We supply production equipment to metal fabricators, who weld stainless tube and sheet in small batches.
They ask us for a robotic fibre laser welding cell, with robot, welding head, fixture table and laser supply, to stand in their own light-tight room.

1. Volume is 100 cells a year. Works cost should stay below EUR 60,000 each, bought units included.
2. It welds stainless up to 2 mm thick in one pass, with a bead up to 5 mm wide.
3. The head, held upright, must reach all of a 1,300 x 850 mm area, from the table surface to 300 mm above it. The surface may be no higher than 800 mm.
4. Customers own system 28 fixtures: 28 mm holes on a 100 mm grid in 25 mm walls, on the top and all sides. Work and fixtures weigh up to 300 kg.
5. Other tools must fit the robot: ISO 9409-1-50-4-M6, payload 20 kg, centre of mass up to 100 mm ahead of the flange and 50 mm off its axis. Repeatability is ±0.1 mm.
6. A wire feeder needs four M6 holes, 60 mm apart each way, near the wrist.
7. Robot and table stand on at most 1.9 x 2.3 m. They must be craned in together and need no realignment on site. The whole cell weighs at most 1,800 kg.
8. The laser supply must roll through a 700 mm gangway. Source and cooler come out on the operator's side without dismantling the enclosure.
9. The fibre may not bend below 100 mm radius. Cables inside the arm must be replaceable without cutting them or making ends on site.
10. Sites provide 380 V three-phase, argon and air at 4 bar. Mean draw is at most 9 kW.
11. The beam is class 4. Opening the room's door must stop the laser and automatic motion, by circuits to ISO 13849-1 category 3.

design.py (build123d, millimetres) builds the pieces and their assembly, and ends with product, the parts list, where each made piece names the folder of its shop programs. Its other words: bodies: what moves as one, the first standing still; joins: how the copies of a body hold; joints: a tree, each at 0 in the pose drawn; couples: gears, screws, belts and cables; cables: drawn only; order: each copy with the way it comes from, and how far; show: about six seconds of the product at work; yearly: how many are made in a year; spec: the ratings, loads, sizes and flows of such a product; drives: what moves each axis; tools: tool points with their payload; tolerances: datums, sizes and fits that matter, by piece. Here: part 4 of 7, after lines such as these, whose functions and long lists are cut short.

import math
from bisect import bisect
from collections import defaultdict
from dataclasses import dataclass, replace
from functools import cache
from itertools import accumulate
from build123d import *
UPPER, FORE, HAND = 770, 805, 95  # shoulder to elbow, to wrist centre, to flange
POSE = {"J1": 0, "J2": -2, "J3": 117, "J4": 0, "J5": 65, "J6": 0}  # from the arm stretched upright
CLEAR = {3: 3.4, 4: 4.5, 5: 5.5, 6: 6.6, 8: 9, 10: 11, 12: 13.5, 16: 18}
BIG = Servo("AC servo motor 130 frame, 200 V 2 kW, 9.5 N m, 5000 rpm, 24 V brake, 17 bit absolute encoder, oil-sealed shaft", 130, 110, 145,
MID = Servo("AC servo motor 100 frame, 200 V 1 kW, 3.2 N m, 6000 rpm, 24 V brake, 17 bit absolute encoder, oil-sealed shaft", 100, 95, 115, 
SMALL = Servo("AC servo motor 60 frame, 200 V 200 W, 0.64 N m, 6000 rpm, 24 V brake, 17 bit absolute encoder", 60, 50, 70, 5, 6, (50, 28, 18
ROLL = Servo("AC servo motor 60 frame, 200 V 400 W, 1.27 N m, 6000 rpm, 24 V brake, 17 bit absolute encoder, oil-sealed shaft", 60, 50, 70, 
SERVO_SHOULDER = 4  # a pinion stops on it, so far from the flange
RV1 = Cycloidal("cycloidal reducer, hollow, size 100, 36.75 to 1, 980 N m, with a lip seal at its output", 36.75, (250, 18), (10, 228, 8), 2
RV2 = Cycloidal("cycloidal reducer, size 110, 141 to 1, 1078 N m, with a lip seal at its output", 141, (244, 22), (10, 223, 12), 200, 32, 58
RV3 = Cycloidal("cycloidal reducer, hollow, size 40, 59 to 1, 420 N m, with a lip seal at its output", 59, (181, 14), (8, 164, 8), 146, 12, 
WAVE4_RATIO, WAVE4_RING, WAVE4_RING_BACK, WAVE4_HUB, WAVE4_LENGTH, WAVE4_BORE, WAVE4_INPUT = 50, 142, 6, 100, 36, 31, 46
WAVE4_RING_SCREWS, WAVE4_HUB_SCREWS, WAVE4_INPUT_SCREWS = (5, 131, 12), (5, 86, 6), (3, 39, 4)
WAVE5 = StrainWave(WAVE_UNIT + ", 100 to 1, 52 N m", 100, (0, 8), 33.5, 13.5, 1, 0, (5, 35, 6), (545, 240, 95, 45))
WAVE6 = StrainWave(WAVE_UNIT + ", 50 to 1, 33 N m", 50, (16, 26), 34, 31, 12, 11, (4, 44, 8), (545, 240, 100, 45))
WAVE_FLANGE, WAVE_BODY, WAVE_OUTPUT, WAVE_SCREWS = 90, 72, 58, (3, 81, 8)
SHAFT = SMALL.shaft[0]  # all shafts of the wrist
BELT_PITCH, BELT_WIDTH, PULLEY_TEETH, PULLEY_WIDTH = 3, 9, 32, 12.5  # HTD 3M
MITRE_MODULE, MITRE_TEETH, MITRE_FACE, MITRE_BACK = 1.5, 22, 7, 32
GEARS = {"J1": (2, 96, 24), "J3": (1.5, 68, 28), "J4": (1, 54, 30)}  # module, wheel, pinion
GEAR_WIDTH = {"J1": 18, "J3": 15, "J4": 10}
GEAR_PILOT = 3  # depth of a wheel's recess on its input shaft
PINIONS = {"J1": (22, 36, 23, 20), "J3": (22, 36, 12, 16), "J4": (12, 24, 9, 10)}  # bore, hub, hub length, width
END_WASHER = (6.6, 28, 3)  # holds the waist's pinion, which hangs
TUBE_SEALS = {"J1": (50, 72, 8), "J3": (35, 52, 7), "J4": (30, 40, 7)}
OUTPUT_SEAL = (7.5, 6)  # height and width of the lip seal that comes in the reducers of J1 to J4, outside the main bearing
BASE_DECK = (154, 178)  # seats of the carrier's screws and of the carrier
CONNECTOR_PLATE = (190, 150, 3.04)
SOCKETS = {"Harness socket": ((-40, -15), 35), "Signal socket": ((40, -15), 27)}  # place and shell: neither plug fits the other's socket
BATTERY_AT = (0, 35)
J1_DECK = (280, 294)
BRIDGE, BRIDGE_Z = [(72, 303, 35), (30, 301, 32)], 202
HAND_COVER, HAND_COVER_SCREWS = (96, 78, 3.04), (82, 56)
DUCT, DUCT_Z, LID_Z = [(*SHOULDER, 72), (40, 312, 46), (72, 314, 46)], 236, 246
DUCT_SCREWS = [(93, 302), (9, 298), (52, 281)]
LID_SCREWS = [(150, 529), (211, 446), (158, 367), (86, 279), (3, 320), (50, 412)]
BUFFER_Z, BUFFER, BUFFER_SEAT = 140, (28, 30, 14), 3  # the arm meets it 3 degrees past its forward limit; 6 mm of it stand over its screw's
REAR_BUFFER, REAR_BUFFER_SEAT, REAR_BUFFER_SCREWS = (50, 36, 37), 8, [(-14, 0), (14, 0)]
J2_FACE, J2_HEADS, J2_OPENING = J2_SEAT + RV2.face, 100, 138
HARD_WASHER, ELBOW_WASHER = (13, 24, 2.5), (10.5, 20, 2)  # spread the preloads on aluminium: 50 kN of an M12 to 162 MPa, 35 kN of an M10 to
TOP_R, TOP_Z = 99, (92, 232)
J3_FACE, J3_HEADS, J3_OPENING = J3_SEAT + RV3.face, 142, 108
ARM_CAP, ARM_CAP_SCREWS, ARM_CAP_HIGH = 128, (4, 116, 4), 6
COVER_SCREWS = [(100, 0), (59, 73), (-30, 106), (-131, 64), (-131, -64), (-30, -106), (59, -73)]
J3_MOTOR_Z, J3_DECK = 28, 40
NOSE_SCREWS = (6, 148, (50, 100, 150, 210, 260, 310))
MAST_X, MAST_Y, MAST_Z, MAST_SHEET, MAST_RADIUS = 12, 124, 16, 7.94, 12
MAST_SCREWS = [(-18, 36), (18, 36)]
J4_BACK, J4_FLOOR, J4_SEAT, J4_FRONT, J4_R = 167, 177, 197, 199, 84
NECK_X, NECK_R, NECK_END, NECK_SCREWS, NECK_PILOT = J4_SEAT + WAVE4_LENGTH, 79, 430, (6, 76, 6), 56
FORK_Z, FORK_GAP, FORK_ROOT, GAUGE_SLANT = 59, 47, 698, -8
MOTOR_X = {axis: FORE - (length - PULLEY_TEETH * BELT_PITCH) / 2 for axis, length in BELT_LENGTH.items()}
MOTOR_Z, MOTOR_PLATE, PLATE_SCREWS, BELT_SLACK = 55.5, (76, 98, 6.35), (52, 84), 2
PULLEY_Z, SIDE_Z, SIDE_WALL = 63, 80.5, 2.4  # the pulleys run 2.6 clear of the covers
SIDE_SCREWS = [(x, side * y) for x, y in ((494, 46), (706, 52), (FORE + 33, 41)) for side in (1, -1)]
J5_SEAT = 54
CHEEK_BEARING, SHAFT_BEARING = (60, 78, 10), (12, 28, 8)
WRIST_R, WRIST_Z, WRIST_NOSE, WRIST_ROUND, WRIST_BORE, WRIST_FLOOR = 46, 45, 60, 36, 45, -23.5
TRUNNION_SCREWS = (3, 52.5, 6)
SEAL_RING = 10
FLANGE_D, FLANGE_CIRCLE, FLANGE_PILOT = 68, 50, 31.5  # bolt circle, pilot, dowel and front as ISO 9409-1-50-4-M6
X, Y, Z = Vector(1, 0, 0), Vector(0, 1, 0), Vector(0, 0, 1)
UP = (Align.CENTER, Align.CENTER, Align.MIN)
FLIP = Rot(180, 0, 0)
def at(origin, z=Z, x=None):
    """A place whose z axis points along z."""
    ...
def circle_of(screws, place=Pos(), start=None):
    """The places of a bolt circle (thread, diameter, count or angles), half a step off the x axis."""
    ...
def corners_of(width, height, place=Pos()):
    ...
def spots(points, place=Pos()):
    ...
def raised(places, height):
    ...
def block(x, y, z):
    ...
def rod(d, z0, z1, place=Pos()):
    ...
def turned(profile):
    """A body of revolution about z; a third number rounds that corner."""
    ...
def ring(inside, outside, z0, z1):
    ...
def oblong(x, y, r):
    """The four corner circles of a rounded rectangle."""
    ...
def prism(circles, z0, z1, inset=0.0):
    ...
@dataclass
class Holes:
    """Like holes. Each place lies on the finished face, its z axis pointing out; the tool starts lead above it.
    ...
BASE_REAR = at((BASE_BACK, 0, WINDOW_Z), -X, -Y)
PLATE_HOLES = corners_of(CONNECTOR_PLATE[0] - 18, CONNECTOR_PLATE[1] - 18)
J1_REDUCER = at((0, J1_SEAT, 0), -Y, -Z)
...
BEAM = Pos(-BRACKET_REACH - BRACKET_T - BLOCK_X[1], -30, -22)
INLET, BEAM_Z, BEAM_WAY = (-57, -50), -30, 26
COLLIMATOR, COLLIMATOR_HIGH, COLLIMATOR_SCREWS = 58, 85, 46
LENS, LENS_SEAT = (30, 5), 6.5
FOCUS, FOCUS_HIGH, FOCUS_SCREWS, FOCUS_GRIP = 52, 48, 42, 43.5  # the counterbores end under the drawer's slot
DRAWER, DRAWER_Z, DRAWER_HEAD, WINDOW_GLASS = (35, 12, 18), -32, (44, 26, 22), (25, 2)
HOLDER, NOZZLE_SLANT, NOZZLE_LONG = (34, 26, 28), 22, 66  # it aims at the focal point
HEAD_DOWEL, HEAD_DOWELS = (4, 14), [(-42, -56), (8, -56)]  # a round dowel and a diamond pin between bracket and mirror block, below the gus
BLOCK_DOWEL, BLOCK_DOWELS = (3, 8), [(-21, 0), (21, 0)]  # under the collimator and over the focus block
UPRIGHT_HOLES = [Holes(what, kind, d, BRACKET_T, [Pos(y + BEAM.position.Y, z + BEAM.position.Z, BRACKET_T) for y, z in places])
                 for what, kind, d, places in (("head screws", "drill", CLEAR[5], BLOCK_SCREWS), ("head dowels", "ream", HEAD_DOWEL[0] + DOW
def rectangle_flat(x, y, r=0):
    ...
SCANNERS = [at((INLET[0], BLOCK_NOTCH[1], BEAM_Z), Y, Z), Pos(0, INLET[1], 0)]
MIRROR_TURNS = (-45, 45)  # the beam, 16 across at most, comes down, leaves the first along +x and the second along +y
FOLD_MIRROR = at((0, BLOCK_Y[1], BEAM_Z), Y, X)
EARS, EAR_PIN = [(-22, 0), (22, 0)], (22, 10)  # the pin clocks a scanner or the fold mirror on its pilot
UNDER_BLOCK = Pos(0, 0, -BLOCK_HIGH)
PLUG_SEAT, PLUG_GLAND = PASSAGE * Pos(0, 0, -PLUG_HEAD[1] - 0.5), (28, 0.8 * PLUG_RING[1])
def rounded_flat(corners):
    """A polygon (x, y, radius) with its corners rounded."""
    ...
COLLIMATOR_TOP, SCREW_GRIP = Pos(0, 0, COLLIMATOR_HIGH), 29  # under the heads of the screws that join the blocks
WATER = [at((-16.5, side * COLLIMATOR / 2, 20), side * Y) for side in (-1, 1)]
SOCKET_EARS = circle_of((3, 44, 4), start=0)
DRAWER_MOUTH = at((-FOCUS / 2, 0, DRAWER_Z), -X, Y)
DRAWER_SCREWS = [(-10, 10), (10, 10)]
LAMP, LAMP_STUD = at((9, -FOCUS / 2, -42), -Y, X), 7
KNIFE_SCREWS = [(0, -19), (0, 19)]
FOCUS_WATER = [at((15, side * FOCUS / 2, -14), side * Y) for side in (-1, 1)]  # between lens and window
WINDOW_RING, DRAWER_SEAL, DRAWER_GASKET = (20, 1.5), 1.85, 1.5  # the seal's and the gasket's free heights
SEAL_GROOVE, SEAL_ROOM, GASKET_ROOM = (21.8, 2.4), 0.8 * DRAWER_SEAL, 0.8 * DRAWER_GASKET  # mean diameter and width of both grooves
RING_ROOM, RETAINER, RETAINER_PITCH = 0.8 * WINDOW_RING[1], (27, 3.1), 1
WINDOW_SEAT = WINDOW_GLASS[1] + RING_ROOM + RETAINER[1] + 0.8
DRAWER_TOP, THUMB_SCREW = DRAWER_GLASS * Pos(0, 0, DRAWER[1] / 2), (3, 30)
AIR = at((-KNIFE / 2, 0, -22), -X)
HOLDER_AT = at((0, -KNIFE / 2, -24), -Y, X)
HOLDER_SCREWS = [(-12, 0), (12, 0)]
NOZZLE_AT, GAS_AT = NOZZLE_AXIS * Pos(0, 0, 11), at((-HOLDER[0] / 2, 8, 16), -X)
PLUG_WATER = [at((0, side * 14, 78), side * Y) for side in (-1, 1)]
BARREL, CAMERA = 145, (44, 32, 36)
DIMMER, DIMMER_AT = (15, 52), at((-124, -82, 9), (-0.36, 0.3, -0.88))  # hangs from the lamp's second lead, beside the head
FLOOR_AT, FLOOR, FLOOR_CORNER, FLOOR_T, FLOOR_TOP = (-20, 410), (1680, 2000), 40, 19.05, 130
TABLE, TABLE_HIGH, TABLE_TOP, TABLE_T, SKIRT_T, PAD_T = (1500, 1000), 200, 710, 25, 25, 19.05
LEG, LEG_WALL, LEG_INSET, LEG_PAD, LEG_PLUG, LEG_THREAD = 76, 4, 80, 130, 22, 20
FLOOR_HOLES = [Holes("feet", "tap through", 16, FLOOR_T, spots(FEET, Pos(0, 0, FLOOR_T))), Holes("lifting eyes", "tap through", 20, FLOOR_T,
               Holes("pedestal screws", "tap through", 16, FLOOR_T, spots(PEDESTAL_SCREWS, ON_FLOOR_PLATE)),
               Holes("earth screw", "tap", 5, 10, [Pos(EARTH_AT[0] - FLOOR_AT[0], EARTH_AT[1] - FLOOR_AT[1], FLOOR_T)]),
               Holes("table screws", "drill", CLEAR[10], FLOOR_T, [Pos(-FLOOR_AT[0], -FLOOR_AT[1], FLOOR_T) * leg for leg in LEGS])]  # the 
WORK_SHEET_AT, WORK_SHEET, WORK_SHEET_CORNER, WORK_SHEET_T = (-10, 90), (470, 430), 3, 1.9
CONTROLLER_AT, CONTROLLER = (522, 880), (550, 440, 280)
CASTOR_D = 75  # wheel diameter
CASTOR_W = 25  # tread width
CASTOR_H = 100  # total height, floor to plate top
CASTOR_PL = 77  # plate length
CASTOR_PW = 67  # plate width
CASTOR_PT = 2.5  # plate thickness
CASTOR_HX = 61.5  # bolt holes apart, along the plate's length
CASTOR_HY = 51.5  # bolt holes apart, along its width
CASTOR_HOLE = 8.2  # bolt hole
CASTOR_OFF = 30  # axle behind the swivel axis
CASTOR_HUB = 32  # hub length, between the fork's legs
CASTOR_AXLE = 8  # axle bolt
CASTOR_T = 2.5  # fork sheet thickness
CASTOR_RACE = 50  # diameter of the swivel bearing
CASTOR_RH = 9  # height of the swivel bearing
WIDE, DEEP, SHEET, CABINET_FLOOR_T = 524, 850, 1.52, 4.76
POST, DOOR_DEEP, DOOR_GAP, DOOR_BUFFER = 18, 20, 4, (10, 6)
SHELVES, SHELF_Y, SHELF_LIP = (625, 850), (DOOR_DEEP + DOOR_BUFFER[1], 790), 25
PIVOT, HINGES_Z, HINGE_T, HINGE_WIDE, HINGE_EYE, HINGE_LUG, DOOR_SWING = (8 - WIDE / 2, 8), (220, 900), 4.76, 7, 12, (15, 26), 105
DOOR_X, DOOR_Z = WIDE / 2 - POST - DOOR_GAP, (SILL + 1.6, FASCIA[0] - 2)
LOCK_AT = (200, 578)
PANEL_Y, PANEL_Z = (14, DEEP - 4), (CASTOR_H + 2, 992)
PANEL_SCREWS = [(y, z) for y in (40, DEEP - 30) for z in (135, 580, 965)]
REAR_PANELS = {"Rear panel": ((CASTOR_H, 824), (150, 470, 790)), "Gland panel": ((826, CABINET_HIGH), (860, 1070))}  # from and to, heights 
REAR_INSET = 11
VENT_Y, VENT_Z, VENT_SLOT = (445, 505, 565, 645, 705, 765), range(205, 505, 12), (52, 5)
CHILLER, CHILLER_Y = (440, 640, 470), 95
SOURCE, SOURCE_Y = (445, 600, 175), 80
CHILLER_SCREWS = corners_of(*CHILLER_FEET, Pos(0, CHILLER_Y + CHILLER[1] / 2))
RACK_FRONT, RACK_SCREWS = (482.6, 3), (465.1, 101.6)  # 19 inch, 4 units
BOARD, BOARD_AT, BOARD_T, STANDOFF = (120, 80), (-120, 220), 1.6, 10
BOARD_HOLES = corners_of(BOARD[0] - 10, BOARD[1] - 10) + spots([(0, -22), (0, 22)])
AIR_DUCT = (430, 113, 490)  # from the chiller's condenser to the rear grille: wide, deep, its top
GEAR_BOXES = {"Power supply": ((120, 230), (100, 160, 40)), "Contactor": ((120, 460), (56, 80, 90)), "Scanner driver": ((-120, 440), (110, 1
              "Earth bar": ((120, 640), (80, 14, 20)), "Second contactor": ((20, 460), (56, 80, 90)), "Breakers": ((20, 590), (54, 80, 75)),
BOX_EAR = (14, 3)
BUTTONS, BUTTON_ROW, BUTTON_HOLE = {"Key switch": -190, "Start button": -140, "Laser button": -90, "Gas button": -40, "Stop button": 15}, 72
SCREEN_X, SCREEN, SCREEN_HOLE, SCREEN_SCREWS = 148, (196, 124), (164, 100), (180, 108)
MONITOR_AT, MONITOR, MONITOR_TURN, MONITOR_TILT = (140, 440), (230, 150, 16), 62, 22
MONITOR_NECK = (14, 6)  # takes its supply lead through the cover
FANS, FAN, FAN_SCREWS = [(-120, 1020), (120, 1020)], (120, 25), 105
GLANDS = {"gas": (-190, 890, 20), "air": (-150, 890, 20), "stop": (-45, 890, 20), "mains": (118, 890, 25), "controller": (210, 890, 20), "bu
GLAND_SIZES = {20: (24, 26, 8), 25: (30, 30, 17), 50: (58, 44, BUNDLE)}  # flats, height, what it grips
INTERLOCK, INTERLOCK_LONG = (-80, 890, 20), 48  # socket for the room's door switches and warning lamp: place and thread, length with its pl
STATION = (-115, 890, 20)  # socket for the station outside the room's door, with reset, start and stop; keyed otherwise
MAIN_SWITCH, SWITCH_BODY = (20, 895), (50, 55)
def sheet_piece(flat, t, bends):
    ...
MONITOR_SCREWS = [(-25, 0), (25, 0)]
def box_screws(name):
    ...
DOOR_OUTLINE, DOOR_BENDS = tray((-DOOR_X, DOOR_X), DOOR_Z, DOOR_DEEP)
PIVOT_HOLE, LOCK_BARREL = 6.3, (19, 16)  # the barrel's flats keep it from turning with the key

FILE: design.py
def door_flat():
    with BuildSketch() as lock_hole:
        Circle(LOCK_BARREL[0] / 2 + 0.2)
        Rectangle(LOCK_BARREL[1] + 0.4, 2 * LOCK_BARREL[0], mode=Mode.INTERSECT)
    with BuildSketch() as flat:
        Polygon(*DOOR_OUTLINE, align=None)
        with Locations((-LOCK_AT[0], LOCK_AT[1])):
            add(lock_hole.sketch, mode=Mode.SUBTRACT)
    return flat.sketch


def make_door():
    return sheet_piece(door_flat(), SHEET, DOOR_BENDS)


HINGE_ARM_HOLES = [Holes("pivot", "drill", PIVOT_HOLE, HINGE_T, [Pos(0, 0, HINGE_T)])]
HINGE_LUG_HOLES = [Holes("pivot", "tap through", 6, HINGE_T, [Pos(0, 0, HINGE_T)])]


def hinge_arm_flat():
    """From the pivot, round the door's lip, to the inside of its face."""
    half, lip, face, back = HINGE_WIDE / 2, SHEET - DOOR_X - PIVOT[0], SHEET - PIVOT[1], DOOR_DEEP + 2 - PIVOT[1]
    crank = rounded_flat([(-half, 0, 0), (half, 0, 0), (half, back, 1), (lip, back, 1), (lip, face + 2, 0), (lip + 2, face, 0), (lip + HINGE_WIDE + 12, face, 0), (lip + HINGE_WIDE + 12, face + 5, 2),
                          (lip + half, back + HINGE_WIDE, 6), (-half, back + HINGE_WIDE, 6)])
    with BuildSketch() as flat:
        add(crank)
        Circle(HINGE_EYE / 2)
    return flat.sketch


def hinge_lug_flat():
    """Lies in the corner of the post."""
    x, y, (wide, deep) = SHEET - WIDE / 2 - PIVOT[0], SHEET - PIVOT[1], HINGE_LUG
    return rectangle_flat((x, x + wide), (y, y + deep), 2)


def make_hinge_arm():
    return plate(hinge_arm_flat(), HINGE_T, HINGE_ARM_HOLES)


def make_hinge_lug():
    return plate(hinge_lug_flat(), HINGE_T, HINGE_LUG_HOLES)


BUNDLE_SLOT = BUNDLE + 4  # from its split gland to the rear panel's top edge, so that the panel comes off the fibre; a tongue of the gland panel fills it
PANEL_HOLE, GRILLE_SLOT = 5.2, (88, 7)


def side_panel_flat():
    outline = rounded_flat([(PANEL_Y[0], PANEL_Z[0], 5), (PANEL_Y[1], PANEL_Z[0], 5), (PANEL_Y[1], PANEL_Z[1], 25), (PANEL_Y[0], PANEL_Z[1], 25)])
    with BuildSketch() as flat:
        add(outline)
        with Locations(*[(y, z) for y in VENT_Y for z in VENT_Z]):
            Rectangle(*VENT_SLOT, mode=Mode.SUBTRACT)
        with Locations(*PANEL_SCREWS):
            Circle(PANEL_HOLE / 2, mode=Mode.SUBTRACT)
    return flat.sketch


def make_side_panel():
    return plate(side_panel_flat(), SHEET)


def rear_screws(name):
    return [(side * (WIDE / 2 - REAR_INSET), z) for side in (-1, 1) for z in REAR_PANELS[name][1]]


def glands_in(name):
    low, high = REAR_PANELS[name][0]
    return [(x, z, d) for x, z, d in GLANDS.values() if low < z < high]


def over_the_bundle(wide):
    x, z, _ = GLANDS["bundle"]
    return rectangle_flat((x - wide / 2, x + wide / 2), (z, REAR_PANELS["Gland panel"][0][0] + 1))


def back_flat(name, slots, strip, mode, holes=()):
    with BuildSketch() as flat:
        add(rectangle_flat((-WIDE / 2, WIDE / 2), REAR_PANELS[name][0]))
        add(strip, mode=mode)
        with Locations(*slots):
            Rectangle(*GRILLE_SLOT, mode=Mode.SUBTRACT)
        for places, d in (*holes, (rear_screws(name), PANEL_HOLE), *(([(x, z)], thread + 0.4) for x, z, thread in glands_in(name))):
            with Locations(*places):
                Circle(d / 2, mode=Mode.SUBTRACT)
    return flat.sketch


def rear_panel_flat():
    """Its grille lets out the chiller's air, and lies wholly inside the duct."""
    return back_flat("Rear panel", [(x, z) for x in (-150, -50, 50, 150) for z in range(126, AIR_DUCT[2] - 10, 12)], over_the_bundle(BUNDLE_SLOT), Mode.SUBTRACT)


def gland_panel_flat():
    fan_holes = [p for x, z in FANS for p in corners_of(FAN_SCREWS, FAN_SCREWS, Pos(x, z))]
    *middle, size = GLANDS["bundle"]
    entries = [*(([(x, z)], thread + 0.4) for x, z, thread in (INTERLOCK, STATION)), ([tuple(middle)], GLAND_SIZES[size][0] + 10)]  # the tongue ends clear of the gland's corners
    return back_flat("Gland panel", [(x, z + k * 12) for x, z in FANS for k in range(-4, 5)], over_the_bundle(BUNDLE_SLOT - 2), Mode.ADD, [(fan_holes, CLEAR[4]), ([MAIN_SWITCH], BUTTON_HOLE), *entries])


def make_rear_panel():
    return plate(rear_panel_flat(), SHEET)


def make_gland_panel():
    return plate(gland_panel_flat(), SHEET)


# ---------------------------------------------------------------- bought for the cabinet
def make_castor_plate():
    with BuildPart() as plate:
        with Locations((0, 0, -CASTOR_PT / 2)):
            Box(CASTOR_PL, CASTOR_PW, CASTOR_PT)
        fillet(plate.edges().filter_by(Axis.Z), 2.5 * CASTOR_PT)
        with GridLocations(CASTOR_HX, CASTOR_HY, 2, 2):
            Hole(CASTOR_HOLE / 2)
        with Locations((0, 0, -CASTOR_PT)):  # upper ball race
            Cone(0.36 * CASTOR_RACE, 0.46 * CASTOR_RACE, 0.45 * CASTOR_RH, rotation=(180, 0, 0), align=(Align.CENTER, Align.CENTER, Align.MIN))
        floor = CASTOR_PT + CASTOR_RH + CASTOR_T
        with Locations((0, 0, -floor / 2 - 0.2)):  # king pin, riveted under the fork
            Cylinder(CASTOR_AXLE / 2 + 1, floor + 0.4 - CASTOR_PT)
        with Locations((0, 0, -floor - 0.2)):
            Cone(0.8 * CASTOR_AXLE + 1, 0.6 * CASTOR_AXLE, 0.3 * CASTOR_AXLE, rotation=(180, 0, 0), align=(Align.CENTER, Align.CENTER, Align.MIN))
        Cylinder(0.8 * CASTOR_AXLE, CASTOR_PT, mode=Mode.SUBTRACT)  # the pin's head lies sunk in the plate
    return plate.part


def make_castor_fork():
    top, axle = -CASTOR_PT - CASTOR_RH, CASTOR_D / 2 - CASTOR_H
    with BuildPart() as fork:
        with BuildSketch(Plane.YZ):  # bent sheet: a crown and two legs
            with Locations((0, top - CASTOR_H)):
                RectangleRounded(CASTOR_HUB + 2 * CASTOR_T, 2 * CASTOR_H, 2.5 * CASTOR_T)
                RectangleRounded(CASTOR_HUB, 2 * CASTOR_H - 2 * CASTOR_T, 1.5 * CASTOR_T, mode=Mode.SUBTRACT)
        extrude(amount=2 * CASTOR_D, both=True)
        with BuildSketch(Plane.XZ):  # outline from the side
            with Locations((-CASTOR_OFF, axle)):
                Circle(1.3 * CASTOR_AXLE)
            with Locations((0, top - CASTOR_RH / 2)):
                Rectangle(CASTOR_RACE, CASTOR_RH)
            with Locations((-CASTOR_OFF - 0.2 * CASTOR_D, axle + 0.49 * CASTOR_D + 6)):
                Circle(5)
            make_hull()
        extrude(amount=CASTOR_D, both=True, mode=Mode.INTERSECT)
        with Locations((-CASTOR_RACE / 2 - CASTOR_D, 0, top)):  # the crown is open above the pedal
            Box(2 * CASTOR_D, CASTOR_HUB, 6 * CASTOR_T, mode=Mode.SUBTRACT)
        with Locations((0, 0, top)):  # lower ball race
            Cone(CASTOR_RACE / 2, 0.46 * CASTOR_RACE, 0.5 * CASTOR_RH, align=(Align.CENTER, Align.CENTER, Align.MIN))
        with Locations((0, 0, top)):
            Cylinder(CASTOR_AXLE / 2 + 1.1, 3 * CASTOR_RH, mode=Mode.SUBTRACT)
        with Locations(Location((-CASTOR_OFF, 0, axle), (90, 0, 0))):
            Cylinder(CASTOR_AXLE / 2, CASTOR_HUB + 2 * CASTOR_T + 1.6 * CASTOR_AXLE)
        for side in (-1, 1):  # bolt head and nut
            with BuildSketch(Plane((-CASTOR_OFF, side * (CASTOR_HUB / 2 + CASTOR_T), axle), (1, 0, 0), (0, side, 0))):
                RegularPolygon(0.8 * CASTOR_AXLE, 6, major_radius=False)
            extrude(amount=0.65 * CASTOR_AXLE)
        with Locations(Location((-CASTOR_OFF - 0.2 * CASTOR_D, 0, axle + 0.49 * CASTOR_D + 6), (90, 0, 0))):
            Cylinder(2.5, CASTOR_HUB + 2 * CASTOR_T + 2)  # the pedal's rivet
    return fork.part


def make_castor_wheel():
    with BuildPart() as wheel:
        with Locations(Location((-CASTOR_OFF, 0, CASTOR_D / 2 - CASTOR_H), (90, 0, 0))):
            Cylinder(CASTOR_D / 2, CASTOR_W)
        fillet(wheel.edges().filter_by(GeomType.CIRCLE), 0.16 * CASTOR_W)
        for side in (-1, 1):
            with Locations(Location((-CASTOR_OFF, side * CASTOR_W / 2, CASTOR_D / 2 - CASTOR_H), (90, 0, 0))):
                Cylinder(0.38 * CASTOR_D, 0.06 * CASTOR_W, mode=Mode.SUBTRACT)  # the rim lies in from the tread
                Cylinder(0.33 * CASTOR_D, 0.6 * CASTOR_W, mode=Mode.SUBTRACT)
        with Locations(Location((-CASTOR_OFF, 0, CASTOR_D / 2 - CASTOR_H), (90, 0, 0))):
            Cylinder(0.9 * CASTOR_AXLE + 2, CASTOR_HUB - 0.4)
            Cylinder(CASTOR_AXLE / 2 + 0.1, 2 * CASTOR_HUB, mode=Mode.SUBTRACT)
    return wheel.part


def make_castor_pedal():
    x, z = -CASTOR_OFF - 0.2 * CASTOR_D, 0.99 * CASTOR_D - CASTOR_H + 6  # its rivet in the fork
    tip = -CASTOR_OFF - CASTOR_D / 2 - 22.7
    with BuildPart() as pedal:
        with BuildSketch(Plane.XZ):
            with Locations((x, z)):
                Circle(4)
            with Locations((x - 0.18 * CASTOR_D, z - 2)):
                Circle(1.3)
            make_hull()
        extrude(amount=CASTOR_HUB / 2 - 0.4, both=True)
        with BuildSketch(Plane.XZ):  # tread plate for the foot
            with Locations((x - 0.18 * CASTOR_D, z - 2), (tip, z - 0.1 * CASTOR_D)):
                Circle(1.3)
            make_hull()
        extrude(amount=CASTOR_HUB / 2 - 0.4, both=True)
        with Locations(Location((x, 0, z), (90, 0, 0))):
            Cylinder(2.6, 2 * CASTOR_HUB, mode=Mode.SUBTRACT)
    return pedal.part


UNIT_PORTS = (-120, -60, 60, 120)


RACK_HOLES = corners_of(*RACK_SCREWS, at((0, SOURCE_Y, SOURCE[2] / 2), Y, X))


def boxed_unit(size, y):
    """With two handles on its front and its ports behind."""
    wide, deep, high = size
    handle = block((-6, 6), (-36, 0), (-55, 55)) - block((-7, 7), (-26, 1), (-45, 45))
    with BuildPart() as unit:
        add(prism(oblong((-wide / 2, wide / 2), (y, y + deep), 3), 0, high))
        add([Pos(side * (wide / 2 - 30), y, high / 2) * handle for side in (-1, 1)])
        add([rod(24, 0, 20, at((x, y + deep, high - 60), Y)) for x in UNIT_PORTS])
    return unit.part


def make_chiller():
    return boxed_unit(CHILLER, CHILLER_Y).cut(*[rod(6, 0, 10, place) for place in CHILLER_SCREWS])


def make_laser_source():
    wide, thick = RACK_FRONT
    front = block((-wide / 2, wide / 2), (SOURCE_Y - thick, SOURCE_Y), (0, SOURCE[2]))
    return boxed_unit(SOURCE, SOURCE_Y) + front.cut(*[rod(CLEAR[6], -thick, 0, place) for place in RACK_HOLES])


def make_gear_box(name):
    (place, (wide, deep, high)), (ear, thick) = GEAR_BOXES[name], BOX_EAR
    with BuildPart() as box:
        add([prism(oblong((-wide / 2, wide / 2), (-deep / 2, deep / 2), 3), 0, high), block((-wide / 2 - ear, wide / 2 + ear), (-ear / 2, ear / 2), (0, thick))])
        add([rod(CLEAR[4], 0, thick, Pos(*place).inverse() * hole) for hole in box_screws(name)], mode=Mode.SUBTRACT)
    return box.part


def make_control_board():
    with BuildPart() as board:
        Box(*BOARD, BOARD_T, align=UP)
        with Locations(*BOARD_HOLES):
            Hole(1.6)
    return board.part


BUTTON_SHANK = 14


def button(head):
    return turned([(0, -BUTTON_SHANK), (11, -BUTTON_SHANK), (11, 0), *head])


def make_push_button():
    return button([(14.5, 0), (14.5, 10, 2), (12, 10), (12, 12, 1), (0, 12.5)])


def make_key_switch():
    with BuildPart() as switch:
        add(button([(14.5, 0), (14.5, 10, 2), (11, 10), (11, 20), (0, 20)]))
        add([block((-1, 1), (-4, 4), (20, 26)), rod(22, -1, 1, at((0, 0, 35), X))])
    return switch.part


def make_stop_button():
    return button([(22, 0), (22, 1.5), (14.5, 1.5), (14.5, 12), (11, 12), (11, 19), (20, 19), (20, 28, 4), (0, 31)])


def make_contact_block():
    with BuildPart() as contacts:
        add([rod(30, -BUTTON_SHANK - 2, 0), block((-15, 15), (-18, 18), (-44, -BUTTON_SHANK - 2))])
        add(rod(22, -BUTTON_SHANK, 0), mode=Mode.SUBTRACT)
    return contacts.part


def make_main_switch():
    return button([(24, 0), (24, 12, 2), (0, 12)]) + block((-5, 5), (-21, 21), (12, 30))


def make_main_switch_body():
    side, deep = SWITCH_BODY
    return block((-side / 2, side / 2), (-side / 2, side / 2), (-deep, 0)) - rod(22, -BUTTON_SHANK, 0)


SCREEN_HOLES = corners_of(*SCREEN_SCREWS, FLIP)


def make_touch_screen():
    bezel = tapped_box((-SCREEN[0] / 2, SCREEN[0] / 2), (-SCREEN[1] / 2, SCREEN[1] / 2), (0, 8), 5, 4, SCREEN_HOLES, 6)
    with BuildPart() as screen:
        add([bezel, prism(oblong((1 - SCREEN_HOLE[0] / 2, SCREEN_HOLE[0] / 2 - 1), (1 - SCREEN_HOLE[1] / 2, SCREEN_HOLE[1] / 2 - 1), 3), -30, 0)])
        add(make_screen_glass(), mode=Mode.SUBTRACT)
    return screen.part


def make_screen_glass():
    return block((-77, 77), (-44, 44), (6, 8))


MONITOR_FACE = Rot(0, 0, MONITOR_TURN) * Pos(0, -62, 36) * Rot(90 - MONITOR_TILT, 0, 0)


def make_monitor():
    foot = tapped_box((-36, 36), (-26, 26), (0, 8), 8, 4, spots(MONITOR_SCREWS, FLIP), 6)
    with BuildPart() as monitor:
        add([foot, rod(MONITOR_NECK[0], -MONITOR_NECK[1], 0), rod(18, 8, 96), Pos(0, 0, 100) * Solid.make_sphere(14), rod(14, 0, 36, Rot(0, 0, MONITOR_TURN) * at((0, 0, 100), -Y))])
        add(MONITOR_FACE * prism(oblong((-MONITOR[0] / 2, MONITOR[0] / 2), (0, MONITOR[1]), 8), -6, MONITOR[2] - 6))
        add(MONITOR_FACE * prism(oblong((20 - MONITOR[0] / 2, MONITOR[0] / 2 - 20), (30, MONITOR[1] - 25), 8), -14, -6))  # its raised back
        add(MONITOR_FACE * block((10 - MONITOR[0] / 2, MONITOR[0] / 2 - 10), (12, MONITOR[1] - 10), (MONITOR[2] - 7, MONITOR[2])), mode=Mode.SUBTRACT)
    return monitor.part


FAN_HOLES = corners_of(FAN_SCREWS, FAN_SCREWS)


def make_fan():
    frame = tapped_box((-FAN[0] / 2, FAN[0] / 2), (-FAN[0] / 2, FAN[0] / 2), (-FAN[1], 0), 6, 4, FAN_HOLES, 10)
    blade = Pos(38, 0, -FAN[1] / 2) * Rot(35, 0, 0) * block((-20, 20), (-14, 14), (-0.8, 0.8))
    with BuildPart() as fan:
        add(frame)
        add(ring(44, FAN[0] - 5, -FAN[1], 0), mode=Mode.SUBTRACT)
        with PolarLocations(0, 7):
            add(blade)
    return fan.part


def make_door_buffer():
    return rod(DOOR_BUFFER[0], -DOOR_BUFFER[1], 0)


GLAND_THREAD, GLAND_NUT = 9, 5


def make_gland(d):
    flats, high, cable = GLAND_SIZES[d]
    sleeve = turned([(0, -GLAND_THREAD), (d / 2, -GLAND_THREAD), (d / 2, 0), (d / 2 + 1, 0), (d / 2 + 1, high, 3), (0, high)])
    return (sleeve + hexagon(flats, 0, 5) + hexagon(flats, 9, high - 6)) - rod(cable + 0.2, -GLAND_THREAD, high)


def make_interlock_socket():
    r = INTERLOCK[2] / 2
    return turned([(0, -GLAND_THREAD), (r, -GLAND_THREAD), (r, 8), (r + 1, 8), (r + 1, 22), (r - 1, 24), (r - 1, INTERLOCK_LONG - 6), (6, INTERLOCK_LONG), (0, INTERLOCK_LONG)]) + hexagon(24, 0, 4)


def make_gland_nut(d):
    return make_nut(d, GLAND_SIZES[d][0], GLAND_NUT)


LOCK_RING = (LOCK_BARREL[0], 22, 3)
LOCK_TONGUE = (SHELF_Y[0] + SHEET + 0.2, 40)  # depth behind the door's face, reach


def make_lock_body():
    d, flats = LOCK_BARREL
    with BuildPart() as lock:
        add([prism([(0, 42, 14), (0, 0, 14.01)], 0, 6), rod(d, -16, 0) & block((-flats / 2, flats / 2), (-d, d), (-16, 0))])
        add(prism([(0, 42, 7), (0, 20, 7.01)], 4, 6), mode=Mode.SUBTRACT)  # the grip's recess
        Hole(6.05)
    return lock.part


def make_lock_plug():
    depth = LOCK_TONGUE[0]
    with BuildPart() as plug:
        add([rod(12, -depth, 6.1), rod(16, 6.1, 8), rod(16, -depth, -16.1), block((-4, 4), (-4, 4), (-depth - 2.3, -depth))])
        add([block((-1, 1), (-4, 4), (8, 14)), rod(22, -1, 1, at((0, 0, 23), X))])  # key
        add(rod(5, -depth - 2.3, 8 - depth), mode=Mode.SUBTRACT)
    return plug.part


def make_lock_tongue():
    return prism([(0, LOCK_TONGUE[1] - 9, 9), (0, 0, 9.01)], 0, 2.5) - block((-4.03, 4.03), (-4.03, 4.03), (0, 2.5))


# ================================================================ assembly
# The arm's screws are class 12.9. They, all set screws and the door's pivots go in with thread lock, which also seals the holes that reach a grease room;
# the still faces of the grease rooms and the rims of the arm's covers get liquid gasket. Neither is drawn
PLACES, BODIES, JOINS = defaultdict(list), defaultdict(list, cell=[]), []
HERE = Pos()


def way(place):
    return [round(v, 5) for v in Plane(place).z_dir]


def point(place):
    return [round(v, 3) for v in place.position]


def lay(name, places, body):
    """Gives copies of a piece their places and their body, and returns their names."""
    places = places if isinstance(places, list) else [places]
    names = [f"{name}-{len(PLACES[name]) + k + 1}" for k in range(len(places))]
    PLACES[name] += places
    BODIES[body] += names
    return names


def last(name):
    return f"{name}-{len(PLACES[name])}"


def put(names, side=None, travel=0, aside=()):
    """A step: the copies come from where the z axis of side points. aside: further moves outward, where the way is not straight."""
    if aside:
        return [{"put": names, "path": [point(Pos(move)) for move in (Plane(side).z_dir * travel, *aside)]}]
    return [{"put": names} | ({"from": way(side), "travel": travel} if travel else {})]


def fit(name, places, body, travel=0, side=None, joins=(), aside=()):
    names = lay(name, places, body)
    JOINS.extend([copy, other if other[-1].isdigit() else last(other), how] for copy in names for other, how in joins)
    return put(names, side or PLACES[name][-1], travel, aside)


def screws(d, length, seats, body, *aside, clear=0):
    return fit(f"Screw M{d}x{length}", seats, body, length + d + clear, aside=aside)


def from_both_sides(d, length, seats, body, out, *onward):
    """Half of the screws come from each side of what stands between them."""
    ordered, half = sorted(seats, key=lambda seat: seat.position.dot(out)), len(seats) // 2
    return series(screws(d, length, ordered[:half], body, -out, *onward), screws(d, length, ordered[half:], body, out, *onward))


def set_screw(hub, shaft, body):
    """On the hub's y axis; its tip bears on the shaft."""
    return fit("Set screw", hub * at((0, shaft / 2 + SET_SCREW[1], 0), Y), body, 20)


def nuts(d, seats, body, *aside):
    return fit(f"Nyloc nut M{d}", seats, body, 16, aside=aside)


def clinch_nuts(d, seats, sheet):
    return fit(f"Clinch nut M{d}", seats, "cell", 10, joins=[(sheet, "press")])


def grease_ports(axis, frame, body):
    inlet, outlet = GREASE_PORTS[axis]
    return series(fit("Grease nipple", frame * inlet, body, 20), fit("Grease plug", frame * outlet, body, 20))


EARTHS = {}  # what is earthed: its body, and where the wire leaves the lug
EARTH_WASHER = (5.3, 10, 1)
LUG_TOP = Pos(0, 0, EARTH_WASHER[2] + LUG_T)


def lug(what, place, body, *aside):
    """It lies on a washer, which backs its whole ring and lifts its sleeve clear."""
    seat = place * Pos(0, 0, EARTH_WASHER[2])
    EARTHS[what] = (body, seat * at((LUG_F + LUG_H, 0, LUG_BARREL / 2), X))
    return series(fit("Washer M5", place, body, 16, aside=aside), put([*lay("Lug terminal", seat, body), *lay("Lug sleeve", seat, body)], seat, 16, aside))


def earth_stud(piece, place, body="cell"):
    """A stud of its own, welded on and left bare"""
    return fit("Earth stud", place, body, 10, joins=[(piece, "weld")])


def lug_on_stud(what, place, body, *aside):
    seat = place * Pos(0, 0, EARTH_STUD[2])
    return series(lug(what, seat, body, *aside), nuts(EARTH_STUD[0], seat * LUG_TOP, body, *aside))


def earth(what, piece, place, body="cell"):
    return series(earth_stud(piece, place, body), lug_on_stud(what, place, body))


def series(*steps):
    return [step for part in steps for step in part]


def group(name, side, travel, *steps):
    """What is built aside and then put in as one."""
    return [{"group": name, "steps": series(*steps)}, *put([f"@{name}"], side, travel)]


def copies(name, piece):
    return [place * piece for place in PLACES[name]]


def only(name):
    return PLACES[name][0]


# ---------------------------------------------------------------- drives
SERVOS = {"Large": BIG, "Medium": MID, "Small": SMALL, "Roll": ROLL}
REDUCERS = {"J1": RV1, "J2": RV2, "J3": RV3}
WAVES = {"J5": WAVE5, "J6": WAVE6}
STATOR_TURNS = {"J4": 90, "J5": 180, "J6": 90}  # the sockets look toward their cables
MOTORS = {}  # axis: stator, rotor, place, size


def servo(axis, size, place, body, phase=0):
    stator = place * Rot(0, 0, STATOR_TURNS.get(axis, 0))
    names = [*(copy for part in ("stator", "brake", "encoder") for copy in lay(f"{size} servo {part}", stator, body)), *lay(f"{size} servo rotor", place * Rot(0, 0, phase), f"{axis} rotor")]
    MOTORS[axis] = (names[0], names[-1], stator, SERVOS[size])
    return names


def servo_screws(axis, length, body):
    _, _, place, m = MOTORS[axis]
    return screws(m.screw, length, raised(motor_screws(m, place), m.flange), body)

def geared_servo(axis, size, place, body, length):
    phase, (bore, _, hub, width) = 180 / GEARS[axis][2], PINIONS[axis]
    seat = place * Rot(0, 0, phase) * Pos(0, 0, SERVO_SHOULDER)
    end = seat * Pos(0, 0, hub + width)
    end_screw = lambda: series(fit("End washer", end, f"{axis} rotor", 20), screws(6, 16, [end * Pos(0, 0, END_WASHER[2])], f"{axis} rotor")) if axis == "J1" else []
    return series(group(f"{axis} servo", place * FLIP, 300, put(servo(axis, size, place, body, phase)), fit(f"{axis} pinion", seat, f"{axis} rotor", 50), set_screw(seat * Pos(0, 0, hub / 2), bore, f"{axis} rotor"), end_screw()),
                  servo_screws(axis, length, body))


def gear_wheel(name, axis, shaft_end, length):
    seat, (d, *_) = shaft_end * Pos(0, 0, -GEAR_PILOT), WHEELS[axis][2]
    return series(fit(name, seat, f"{axis} input", 30), screws(d, length, circle_of(WHEELS[axis][2], seat * Pos(0, 0, GEAR_WIDTH[axis] - d)), f"{axis} input"))


def cycloidal(axis, place, case, carrier, turn):
    g, name, turned_ = REDUCERS[axis], f"{axis} reducer", place * Rot(0, 0, turn)
    low, high = disc_zone(g)
    return [*lay(f"{name} case", place, case), *lay(f"{name} carrier", turned_, carrier), *(lay(f"{name} input", place, f"{axis} input") if g.bore else []),
            *lay(f"{name} disc", [turned_ * Pos(0, 0, z) for z in (low + 0.2, high - 0.2 - disc_width(g))], carrier),
            *lay(f"{name} bearing", [place * Pos(0, 0, z) for z in (low - 2 - RACE, high + 2)], case),
            *lay(f"{name} seal", place * Pos(0, 0, high + 2 + RACE + OUTPUT_SEAL[1]) * FLIP, case)]


def hollow_reducer(axis, place, case, carrier, length):
    g = REDUCERS[axis]
    return series(group(f"{axis} reducer", place, 120, put(cycloidal(axis, place, case, carrier, POSE[axis])), gear_wheel(f"{axis} centre gear", axis, place * Pos(0, 0, -g.back - OVERHANG) * FLIP, 16)),
                  screws(g.case_screws[0], length, circle_of(g.case_screws, place * Pos(0, 0, g.flange[1])), case))


def strain_wave(axis, place, fixed, output, turn, phase=0):
    seats = [place * Pos(0, 0, z) for z in input_bearings(WAVES[axis])]
    return [*lay(f"{axis} reducer spline", place, fixed), *lay(f"{axis} reducer bearing", place * Pos(0, 0, WAVES[axis].length - 13), fixed),
            *lay(f"{axis} reducer flexspline", place * Rot(0, 0, turn), output), *lay(f"{axis} wave generator", place * Rot(0, 0, phase), f"{axis} input"),
            *lay(f"{axis} input bearing inner ring", seats, f"{axis} input"), *lay(f"{axis} input bearing outer ring", seats[0], fixed), *lay(f"{axis} input bearing outer ring", seats[1], output),
            *lay(f"{axis} input seal", place * Pos(0, 0, -WAVES[axis].boss), fixed)]


def pulley(place, body):
    return series(fit("Pulley", place, body, 30), set_screw(place * Pos(0, 0, PULLEY_WIDTH / 2), SHAFT, body))


def belt_drive(axis):
    side = FOREARM * SIDES[axis]
    place = side * Pos(MOTOR_X[axis], 0, MOTOR_Z)
    washers = corners_of(*PLATE_SCREWS, place * Pos(0, 0, MOTOR_PLATE[2]))
    return series(group(f"{axis} servo", side, 130, fit("Motor plate", place, "forearm"), put(servo(axis, "Small", place, "forearm"), side * FLIP, 40), servo_screws(axis, 12, "forearm"),
                        pulley(side * Pos(MOTOR_X[axis], 0, PULLEY_Z), f"{axis} rotor")),
                  [{"put": lay(f"{axis} belt", side * Pos((MOTOR_X[axis] + FORE) / 2, 0, PULLEY_Z + 6.5), "forearm"), "in_place": "wound"}],
                  fit("Washer M4", washers, "forearm", 20), screws(4, 12, raised(washers, WASHER[2]), "forearm"))


# ---------------------------------------------------------------- the arm, from the base out
WASHER = (4.3, 9, 0.8)
REAR_OF_BASE, J4_FRAME, FLANGE = BASE * BASE_REAR, ELBOW * ALONG, HEAD * at((0, 0, HAND), -Z, X)
J4_UNIT, J5_UNIT, J6_UNIT = J4_FRAME * Pos(0, 0, J4_SEAT), FOREARM * Pos(FORE, 0, -J5_SEAT - WAVE5.flange[1]), WRIST * ALONG * Pos(0, 0, J6_BACK)
MITRE_PHASE = 180 + 180 / MITRE_TEETH
MAST_PLATE = ELBOW * MAST * at((0, 0, 0), Y, -X)
CLAMPS = [LOWER * ARM_JACKS[0][2][0] * Rot(0, 0, 180), LOWER * ARM_JACKS[1][2][1]]  # in a jacking thread at each end of the lower arm
WRIST_PLUGS = spots(CLAMP_CLIPS, CLAMPS[1] * CLAMP_RING)
DUCT_LID = TURRET * Pos(0, 0, DUCT_Z)


def waist():
    socket_seats = [REAR_OF_BASE * p * Pos(0, 0, 3) for p in CONNECTOR_HOLES[0].places]
    return series(
        fit("Base", BASE, "cell"),
        fit("J1 tube seal", BASE * Pos(0, 0, BASE_DECK[1] - TUBE_SEALS["J1"][2] - 1), "cell", 60, joins=[("Base", "press")]),
        group("turret", BASE, 120,
              fit("Turret", TURRET, "turret"),
              fit("J1 cable tube", TURRET * at((0, J1_DECK[0], 0), -Y), "turret", 120, joins=[("Turret", "press")]),
              hollow_reducer("J1", TURRET * J1_REDUCER, "turret", "cell", 35)),
        screws(12, 40, circle_of(RV1.carrier_screws, BASE * at((0, 0, BASE_DECK[0]), -Z)), "cell"),
        geared_servo("J1", "Large", TURRET * J1_MOTOR, "turret", 25),
        fit("Lead bush", [TURRET * hole for hole in LEAD_HOLES], "turret", 20, joins=[("Turret", "press")]),
        grease_ports("J1", TURRET, "turret"), grease_ports("J2", TURRET, "turret"),
        fit("Stop buffer", TURRET * BUFFER_AT, "turret", 30), screws(5, 8, [TURRET * BUFFER_AT * Pos(0, 0, BUFFER_SEAT)], "turret"),
        fit("Rear buffer", TURRET * REAR_BUFFER_AT, "turret", 30), screws(5, 16, spots(REAR_BUFFER_SCREWS, TURRET * REAR_BUFFER_AT * Pos(0, 0, REAR_BUFFER_SEAT)), "turret", clear=REAR_BUFFER[2]),
        group("connector plate", REAR_OF_BASE, 60,
              fit("Connector plate", REAR_OF_BASE, "cell"), earth("arm", "Connector plate", REAR_OF_BASE * at((0, -40, 0), -Z, Y)),
              *[fit(name, REAR_OF_BASE * p, "cell", 40) for name, p in zip(SOCKETS, SOCKET_PLACES)], screws(3, 6, socket_seats, "cell"),
              fit("Encoder battery", REAR_OF_BASE * Pos(*BATTERY_AT), "cell", 30, REAR_OF_BASE * FLIP),
              screws(4, 8, [REAR_OF_BASE * Pos(*BATTERY_AT, CONNECTOR_PLATE[2]) * p for p in BATTERY_HOLES], "cell")),
        screws(5, 10, [REAR_OF_BASE * Pos(0, 0, CONNECTOR_PLATE[2]) * p for p in PLATE_HOLES], "cell"))


def shoulder():
    reducer, duct = TURRET * J2_REDUCER, TURRET * Pos(0, 0, BRIDGE_Z)
    keyed_on = reducer * Rot(0, 0, -90)
    return series(
        put(cycloidal("J2", reducer, "turret", "lower arm", -POSE["J2"]), reducer, 260),
        screws(10, 35, circle_of(RV2.case_screws, reducer * Pos(0, 0, RV2.flange[1])), "turret"),
        group("J2 servo", TURRET * FLIP, 220,
              put(servo("J2", "Large", TURRET * J2_MOTOR, "turret")), fit("J2 reducer input", keyed_on, "J2 rotor", 60), set_screw(keyed_on * Pos(0, 0, -RV2.back - 7), BIG.shaft[0], "J2 rotor")),
        servo_screws("J2", 25, "turret"),
        group("lower arm", LOWER, 220,
              fit("Lower arm", LOWER, "lower arm"),
              fit("J3 tube seal", LOWER * Pos(UPPER, 0, J3_FACE + TUBE_SEALS["J3"][2] + 1) * FLIP, "lower arm", 80, joins=[("Lower arm", "press")]),
              *[fit("Harness clamp", place, "lower arm", 1, aside=(Plane(place).x_dir * 55, Plane(place).z_dir * 140)) for place in CLAMPS], screws(8, 20, raised(CLAMPS, CLAMP_FOOT), "lower arm", clear=100)),
        fit("Washer M12", circle_of(RV2.carrier_screws, LOWER * Pos(0, 0, J2_HEADS)), "lower arm", 110), screws(12, 40, raised(PLACES["Washer M12"], HARD_WASHER[2]), "lower arm"),
        group("cable duct", duct, 80, fit("Cable duct", duct, "turret"), fit("Insert M4", spots(LID_SCREWS, DUCT_LID), "turret", 20, joins=[("Cable duct", "press")])),  # melted in
        fit("Washer M6", spots(DUCT_SCREWS, duct * Pos(0, 0, DUCT_FLOOR)), "turret", 50), screws(6, 16, raised(PLACES["Washer M6"], WIDE_WASHER[2]), "turret"))


def elbow():
    return series(
        group("elbow", LOWER * FLIP, 140,
              fit("Elbow housing", ELBOW, "elbow"),
              fit("J3 cable tube", ELBOW * Pos(0, 0, J3_DECK), "elbow", 100, joins=[("Elbow housing", "press")]),
              hollow_reducer("J3", ELBOW * J3_REDUCER, "elbow", "lower arm", 30),
              geared_servo("J3", "Medium", ELBOW * J3_MOTOR, "elbow", 20), grease_ports("J3", ELBOW, "elbow"), fit("Service plug", ELBOW * SERVICE_AT, "elbow", 60)),
        fit("Washer M10", circle_of(RV3.carrier_screws, LOWER * Pos(UPPER, 0, J3_HEADS)), "lower arm", 110), screws(10, 35, raised(PLACES["Washer M10"], ELBOW_WASHER[2]), "lower arm"),
        group("J4 housing", J4_FRAME, 160, fit("J4 housing", J4_FRAME, "elbow"),
              fit("J4 cable tube", J4_FRAME * Pos(0, 0, J4_FLOOR), "elbow", 50, joins=[("J4 housing", "press")]), geared_servo("J4", "Roll", J4_FRAME * J4_MOTOR, "elbow", 14),
              grease_ports("J4", J4_FRAME, "elbow")),
        screws(6, 35, circle_of(NOSE_SCREWS, J4_FRAME * Pos(0, 0, J4_FRONT - J4_SINK)), "elbow"),
        group("J4 reducer", J4_FRAME, 80,
              put([*lay("J4 reducer hub", J4_UNIT, "elbow"), *lay("J4 reducer bearing", J4_UNIT, "elbow"), *lay("J4 reducer flexspline", J4_UNIT, "forearm"), *lay("J4 wave generator", J4_UNIT, "J4 input"),
                   *lay("J4 reducer seal", J4_UNIT * Pos(0, 0, WAVE4_RING_BACK), "forearm")]),
              gear_wheel("J4 gear", "J4", J4_UNIT * Pos(0, 0, -WAVE4_TAIL) * FLIP, 10)),
        screws(5, 30, circle_of(WAVE4_HUB_SCREWS, J4_UNIT * Pos(0, 0, 20)), "elbow"))


def ball_bearing(name, place, outer, inner, side, travel, shaft, seat=None):
    """Its inner ring is pressed onto the shaft, on the bench. seat: what a sleeve on its outer ring then presses it into."""
    names = [*lay(f"{name} outer ring", place, outer), *lay(f"{name} inner ring", place, inner)]
    JOINS.extend([ring_, last(other), "press"] for ring_, other in zip(names, (seat, shaft)) if other)
    return put(names, side, travel)


def wrist():
    nose, keys = WRIST * ALONG, [WRIST * place for place in KEY_PLACES]
    return series(
        fit("Wrist body", WRIST, "wrist", 160, FOREARM * ALONG), grease_ports("J6", WRIST, "wrist"),
        put(strain_wave("J5", J5_UNIT, "forearm", "wrist", -POSE["J5"]), FOREARM * FLIP, 60),
        screws(3, 14, circle_of(WAVE_SCREWS, J5_UNIT * FLIP, 0), "forearm"),
        screws(5, 12, circle_of(WAVE5.output_screws, WRIST * Pos(0, 0, WRIST_FLOOR)), "wrist"),
        group("trunnion", WRIST, 80,
              fit("Trunnion", WRIST, "wrist"),
              ball_bearing("Cheek bearing", FOREARM * Pos(FORE, 0, FORK_Z - CHEEK_BEARING[2]), "forearm", "wrist", FOREARM * FLIP, 40, shaft="Trunnion", seat="Fork"),
              group("cross shaft", WRIST * FLIP, 70, fit("Cross shaft", WRIST, "cross shaft"),
                    ball_bearing("Shaft bearing", WRIST * Pos(0, 0, BEARING_Z[0]), "wrist", "cross shaft", WRIST * FLIP, 40, shaft="Cross shaft")),
              ball_bearing("Shaft bearing", WRIST * Pos(0, 0, BEARING_Z[1]), "wrist", "cross shaft", WRIST, 40, shaft="Cross shaft"),
              fit("Key", keys, "cross shaft", 40, joins=[("Cross shaft", "press")]),
              fit("Mitre gear", WRIST, "cross shaft", 40, WRIST * FLIP), set_screw(WRIST * Pos(0, 0, MITRE_SCREW), SHAFT, "cross shaft"),
              pulley(WRIST * Pos(0, 0, PULLEY_Z), "cross shaft")),
        screws(3, 20, circle_of(TRUNNION_SCREWS, WRIST * Pos(0, 0, TRUNNION_END - TRUNNION_SINK)), "wrist"),
        group("J6 reducer", nose, 80,
              put(strain_wave("J6", J6_UNIT, "wrist", "flange", POSE["J6"], MITRE_PHASE)),
              fit("Mitre gear", nose * Rot(0, 0, MITRE_PHASE), "J6 input", 40, nose * FLIP), set_screw(nose * Rot(0, 0, MITRE_PHASE) * Pos(0, 0, MITRE_SCREW), SHAFT, "J6 input")),
        fit("Seal ring", nose * Pos(0, 0, RING_X), "wrist", 30), screws(3, 22, circle_of(WAVE_SCREWS, nose * Pos(0, 0, RING_X + SEAL_RING - RING_SINK)), "wrist"),
        group("tool flange", FLANGE, 30, fit("Tool flange", FLANGE, "flange"), fit("Dowel", FLANGE * Pos(FLANGE_CIRCLE / 2, 0, HAND - 9), "flange", 30, joins=[("Tool flange", "press")])),
        screws(4, 16, circle_of(WAVE6.output_screws, FLANGE * Pos(0, 0, HAND - FLANGE_SINK)), "flange"),
        pulley(FOREARM * FLIP * Pos(FORE, 0, PULLEY_Z), "J5 input"))


def forearm():
    neck, covers = FOREARM * ALONG, [FOREARM * side * Pos(0, 0, FORK_Z) for side in SIDES.values()]
    flange = neck * Pos(0, 0, NECK_X + NECK_FLANGE)
    return series(
        group("forearm", neck, 80,
              fit("Fork", FOREARM, "forearm"), screws(4, 6, [FOREARM * GAUGE_SCREW], "forearm"),
              fit("Neck", neck, "forearm", 30, neck * FLIP), screws(6, 20, circle_of(NECK_SCREWS, neck * Pos(0, 0, NECK_END - NECK_WEB) * FLIP), "forearm"),
              fit("J4 seal plate", neck * Pos(0, 0, NECK_X), "forearm", 50, neck * FLIP, [("Neck", "press")]),
              fit("J4 tube seal", neck * Pos(0, 0, NECK_X + TUBE_SEALS["J4"][2] + 1) * FLIP, "forearm", 50, joins=[("J4 seal plate", "press")]),
              wrist(), belt_drive("J5"), belt_drive("J6"),
              *[series(fit("Side cover", cover, "forearm", 30), screws(4, 16, spots(SIDE_SCREWS, cover * Pos(0, 0, SIDE_SEAT)), "forearm")) for cover in covers]),
        from_both_sides(5, 20, circle_of(WAVE4_RING_SCREWS, flange), "forearm", Plane(FOREARM).y_dir * 90, X * 400))


def harness_and_covers():
    """The harness is drawn in with all four covers off; then it is plugged and tied, and they are shut."""
    cap, hand_hole = LOWER * Pos(UPPER, 0, TOP_Z[1]), TURRET * HAND_FACE
    ties = lay("Harness tie", [clamp * CLAMP_RING for clamp in CLAMPS], "lower arm")
    JOINS.extend([tie, f"Harness clamp-{k + 1}", "tie"] for k, tie in enumerate(ties))
    return series(
        fit("J3 power plug", MOTORS["J3"][2] * J3_SOCKET, "elbow", 120, ELBOW * FLIP),
        fit("Wrist plug", WRIST_PLUGS, "lower arm", 72, joins=[("Harness clamp", "clamp")], aside=[Plane(LOWER).z_dir * 80]), [{"put": ties, "in_place": "tied"}],
        fit("Hand hole cover", hand_hole, "turret", 30), screws(5, 10, corners_of(*HAND_COVER_SCREWS, hand_hole * Pos(0, 0, HAND_COVER[2])), "turret"),
        fit("Duct lid", DUCT_LID, "turret", 40), screws(4, 10, spots(LID_SCREWS, DUCT_LID * Pos(0, 0, LID_SEAT)), "turret"),
        fit("Arm cap", cap, "lower arm", 30), screws(4, 10, circle_of(ARM_CAP_SCREWS, cap * Pos(0, 0, 3)), "lower arm"),
        fit("Elbow cover", ELBOW * SEAM, "elbow", 150, ELBOW * FLIP), screws(4, 10, spots(COVER_SCREWS, ELBOW * SEAM * Pos(0, 0, COVER_SEAT)), "elbow"))


def bundle_clips(seats, body):
    return series(fit("Bundle clip", seats, body, 50), screws(5, 10, raised(seats, 3), body))


def dress():
    return series(fit("Cable mast", MAST_PLATE, "elbow", 40, ELBOW * MAST), screws(6, 16, spots(MAST_SCREWS, ELBOW * MAST * Pos(0, 0, MAST_SHEET)), "elbow"),
                  bundle_clips([MAST_PLATE * place for place in MAST_HOLES[0].places], "elbow"), bundle_clips([LOWER * place for place in ARM_TIES], "lower arm"))


# ---------------------------------------------------------------- the head
BLOCK = HEAD * BEAM
COLLIMATOR_AT, FOCUS_AT = BLOCK * Pos(*INLET), BLOCK * UNDER_BLOCK
KNIFE_AT = FOCUS_AT * Pos(0, 0, -FOCUS_HIGH)
HOLDER_ON, CAMERA_AT = KNIFE_AT * HOLDER_AT, BLOCK * Pos(0, 0, BARREL)
LENS_RING = (26, 2)
PORTS = {**{f"{part} {end}": port for part, ports in (("plug", [COLLIMATOR_AT * COLLIMATOR_TOP * p for p in PLUG_WATER[::-1]]), ("collimator", [COLLIMATOR_AT * p for p in WATER]), ("focus", [FOCUS_AT * p for p in FOCUS_WATER[::-1]]))
            for end, port in zip(("in", "out"), ports)}, "air": KNIFE_AT * AIR, "gas": HOLDER_ON * GAS_AT}
MIRRORS = {"wobble x": BLOCK * SCANNERS[0], "wobble y": BLOCK * SCANNERS[1]}


def lens(name, face):
    """In the seat behind a block's face, whose z axis points into the block; a ring presses on it."""
    room = LENS_SEAT - LENS[1]
    return series(fit(name, face * Pos(0, 0, room), "flange", 20, face * FLIP), fit("Lens ring", face * Pos(0, 0, room / 2), "flange", 20, face * FLIP))


def ears(place):
    return screws(4, 10, spots(EARS, place * Pos(0, 0, 4)), "flange")


def dowels(name, size, faces, body, piece):
    """Pressed in by half their length."""
    return fit(name, raised(faces, -size[1] / 2), body, 2 * size[1], joins=[(piece, "press")])


def head():
    plate_, upright, mouth = HEAD * Pos(0, 0, -BRACKET_T), HEAD * at((-BRACKET_REACH - BRACKET_T, 0, 0), X, Y), FOCUS_AT * DRAWER_MOUTH
    socket, under, roof_ = COLLIMATOR_AT * COLLIMATOR_TOP, HEAD * FLIP, mouth * DRAWER_TOP
    glass_top = roof_ * Pos(0, 0, WINDOW_GLASS[1] - WINDOW_SEAT)
    return series(
        group("bracket", under, 40,
              fit("Bracket arm", plate_, "flange"), fit("Bracket upright", upright, "flange", 20, upright * FLIP, [("Bracket arm", "weld")]),
              fit("Bracket gusset", HEAD * at((-BRACKET_REACH, GUSSET_Y + BRACKET_T / 2, -BRACKET_T), -Y, X), "flange", 90, under, [("Bracket arm", "weld"), ("Bracket upright", "weld")]),
              fit("Centring boss", HEAD, "flange", 20, joins=[("Bracket arm", "press")])),
        screws(6, 18, circle_of(TOOL_SCREWS, plate_ * FLIP), "flange"),
        group("head", upright * FLIP, 60,
              fit("Mirror block", BLOCK, "flange"),
              fit("Plug ring", BLOCK * PLUG_SEAT * Pos(0, 0, -PLUG_GLAND[1] / 2), "flange", 20), fit("Passage plug", BLOCK * PLUG_SEAT, "flange", 20),
              *[dowels(name, HEAD_DOWEL, [BLOCK * at((BLOCK_X[1], y, z), X)], "flange", "Mirror block") for name, (y, z) in zip(("Head dowel", "Head diamond pin"), HEAD_DOWELS)],
              *[dowels("Block dowel", BLOCK_DOWEL, spots(BLOCK_DOWELS, face), "flange", "Mirror block") for face in (COLLIMATOR_AT, FOCUS_AT * FLIP)],
              *[series(put([*lay("Scanner", place, "flange"), *lay("Scanner mirror", place * Rot(0, 0, turn), name)], place, 100), ears(place)) for (name, place), turn in zip(MIRRORS.items(), MIRROR_TURNS)],
              fit("Fold mirror", BLOCK * FOLD_MIRROR, "flange", 60), ears(BLOCK * FOLD_MIRROR),
              group("collimator", BLOCK, 100, fit("Collimator block", COLLIMATOR_AT, "flange"), lens("Collimating lens", COLLIMATOR_AT)),
              screws(4, 35, corners_of(COLLIMATOR_SCREWS, COLLIMATOR_SCREWS, COLLIMATOR_AT * Pos(0, 0, SCREW_GRIP)), "flange"),
              fit("Fibre socket", socket, "flange", 30), screws(3, 10, [socket * Pos(0, 0, 5) * p for p in SOCKET_EARS], "flange"),
              group("focus block", under, 30, fit("Focus block", FOCUS_AT, "flange"), lens("Focus lens", FOCUS_AT * FLIP)),
              screws(4, 50, corners_of(FOCUS_SCREWS, FOCUS_SCREWS, FOCUS_AT * FLIP * Pos(0, 0, FOCUS_GRIP)), "flange"),
              group("drawer", mouth, 80, fit("Window drawer", mouth, "flange"), fit("Drawer gasket", mouth * Pos(0, 0, (GASKET_ROOM - DRAWER_GASKET) / 2), "flange", 60, mouth * FLIP),
                    fit("Window ring", roof_ * Pos(0, 0, -WINDOW_SEAT - RING_ROOM / 2), "flange", 20), fit("Window glass", roof_ * Pos(0, 0, -WINDOW_SEAT), "flange", 20),
                    fit("Window retainer", glass_top, "flange", 20), fit("Drawer seal", roof_ * Pos(0, 0, SEAL_ROOM - DRAWER[1]) * FLIP, "flange", 20)),
              fit("Thumb screw", spots(DRAWER_SCREWS, mouth * Pos(0, 0, DRAWER_HEAD[2])), "flange", 40),
              fit("Air knife", KNIFE_AT, "flange", 30, under), screws(4, 35, spots(KNIFE_SCREWS, KNIFE_AT * FLIP * Pos(0, 0, SCREW_GRIP)), "flange"),
              fit("Nozzle holder", HOLDER_ON, "flange", 30), screws(4, 25, spots(HOLDER_SCREWS, HOLDER_ON * Pos(0, 0, HOLDER[1] - 7)), "flange"),
              fit("Gas nozzle", HOLDER_ON * NOZZLE_AT, "flange", 30), *[fit("Push-in fitting", port, "flange", 12) for port in PORTS.values()],
              fit("Spot lamp", FOCUS_AT * LAMP, "flange", 30), fit("Lamp dimmer", BLOCK * DIMMER_AT, "flange", 30), fit("Camera lens", BLOCK, "flange", 30), fit("Camera", CAMERA_AT, "flange", 30)),
        screws(5, 16, [upright * place for place in UPRIGHT_HOLES[0].places], "flange"))


# ---------------------------------------------------------------- floor plate, pedestal and table
FLOOR_PLATE = Pos(*FLOOR_AT, FLOOR_TOP - FLOOR_T)
LOCK_NUT, LEG_NUT, LEG_STUD = (16, 24, 14.8), (LEG_THREAD, 30, 10), (LEG_THREAD, 40)
TABLE_WALLS = {"Long skirt": (0, TABLE[1]), "Short skirt": (90, TABLE[0])}  # turn, and the table's size across it
CONTROLLER_ON = Pos(*CONTROLLER_AT, FLOOR_TOP)
WORK_SHEET_ON = Pos(*WORK_SHEET_AT, TABLE_TOP)
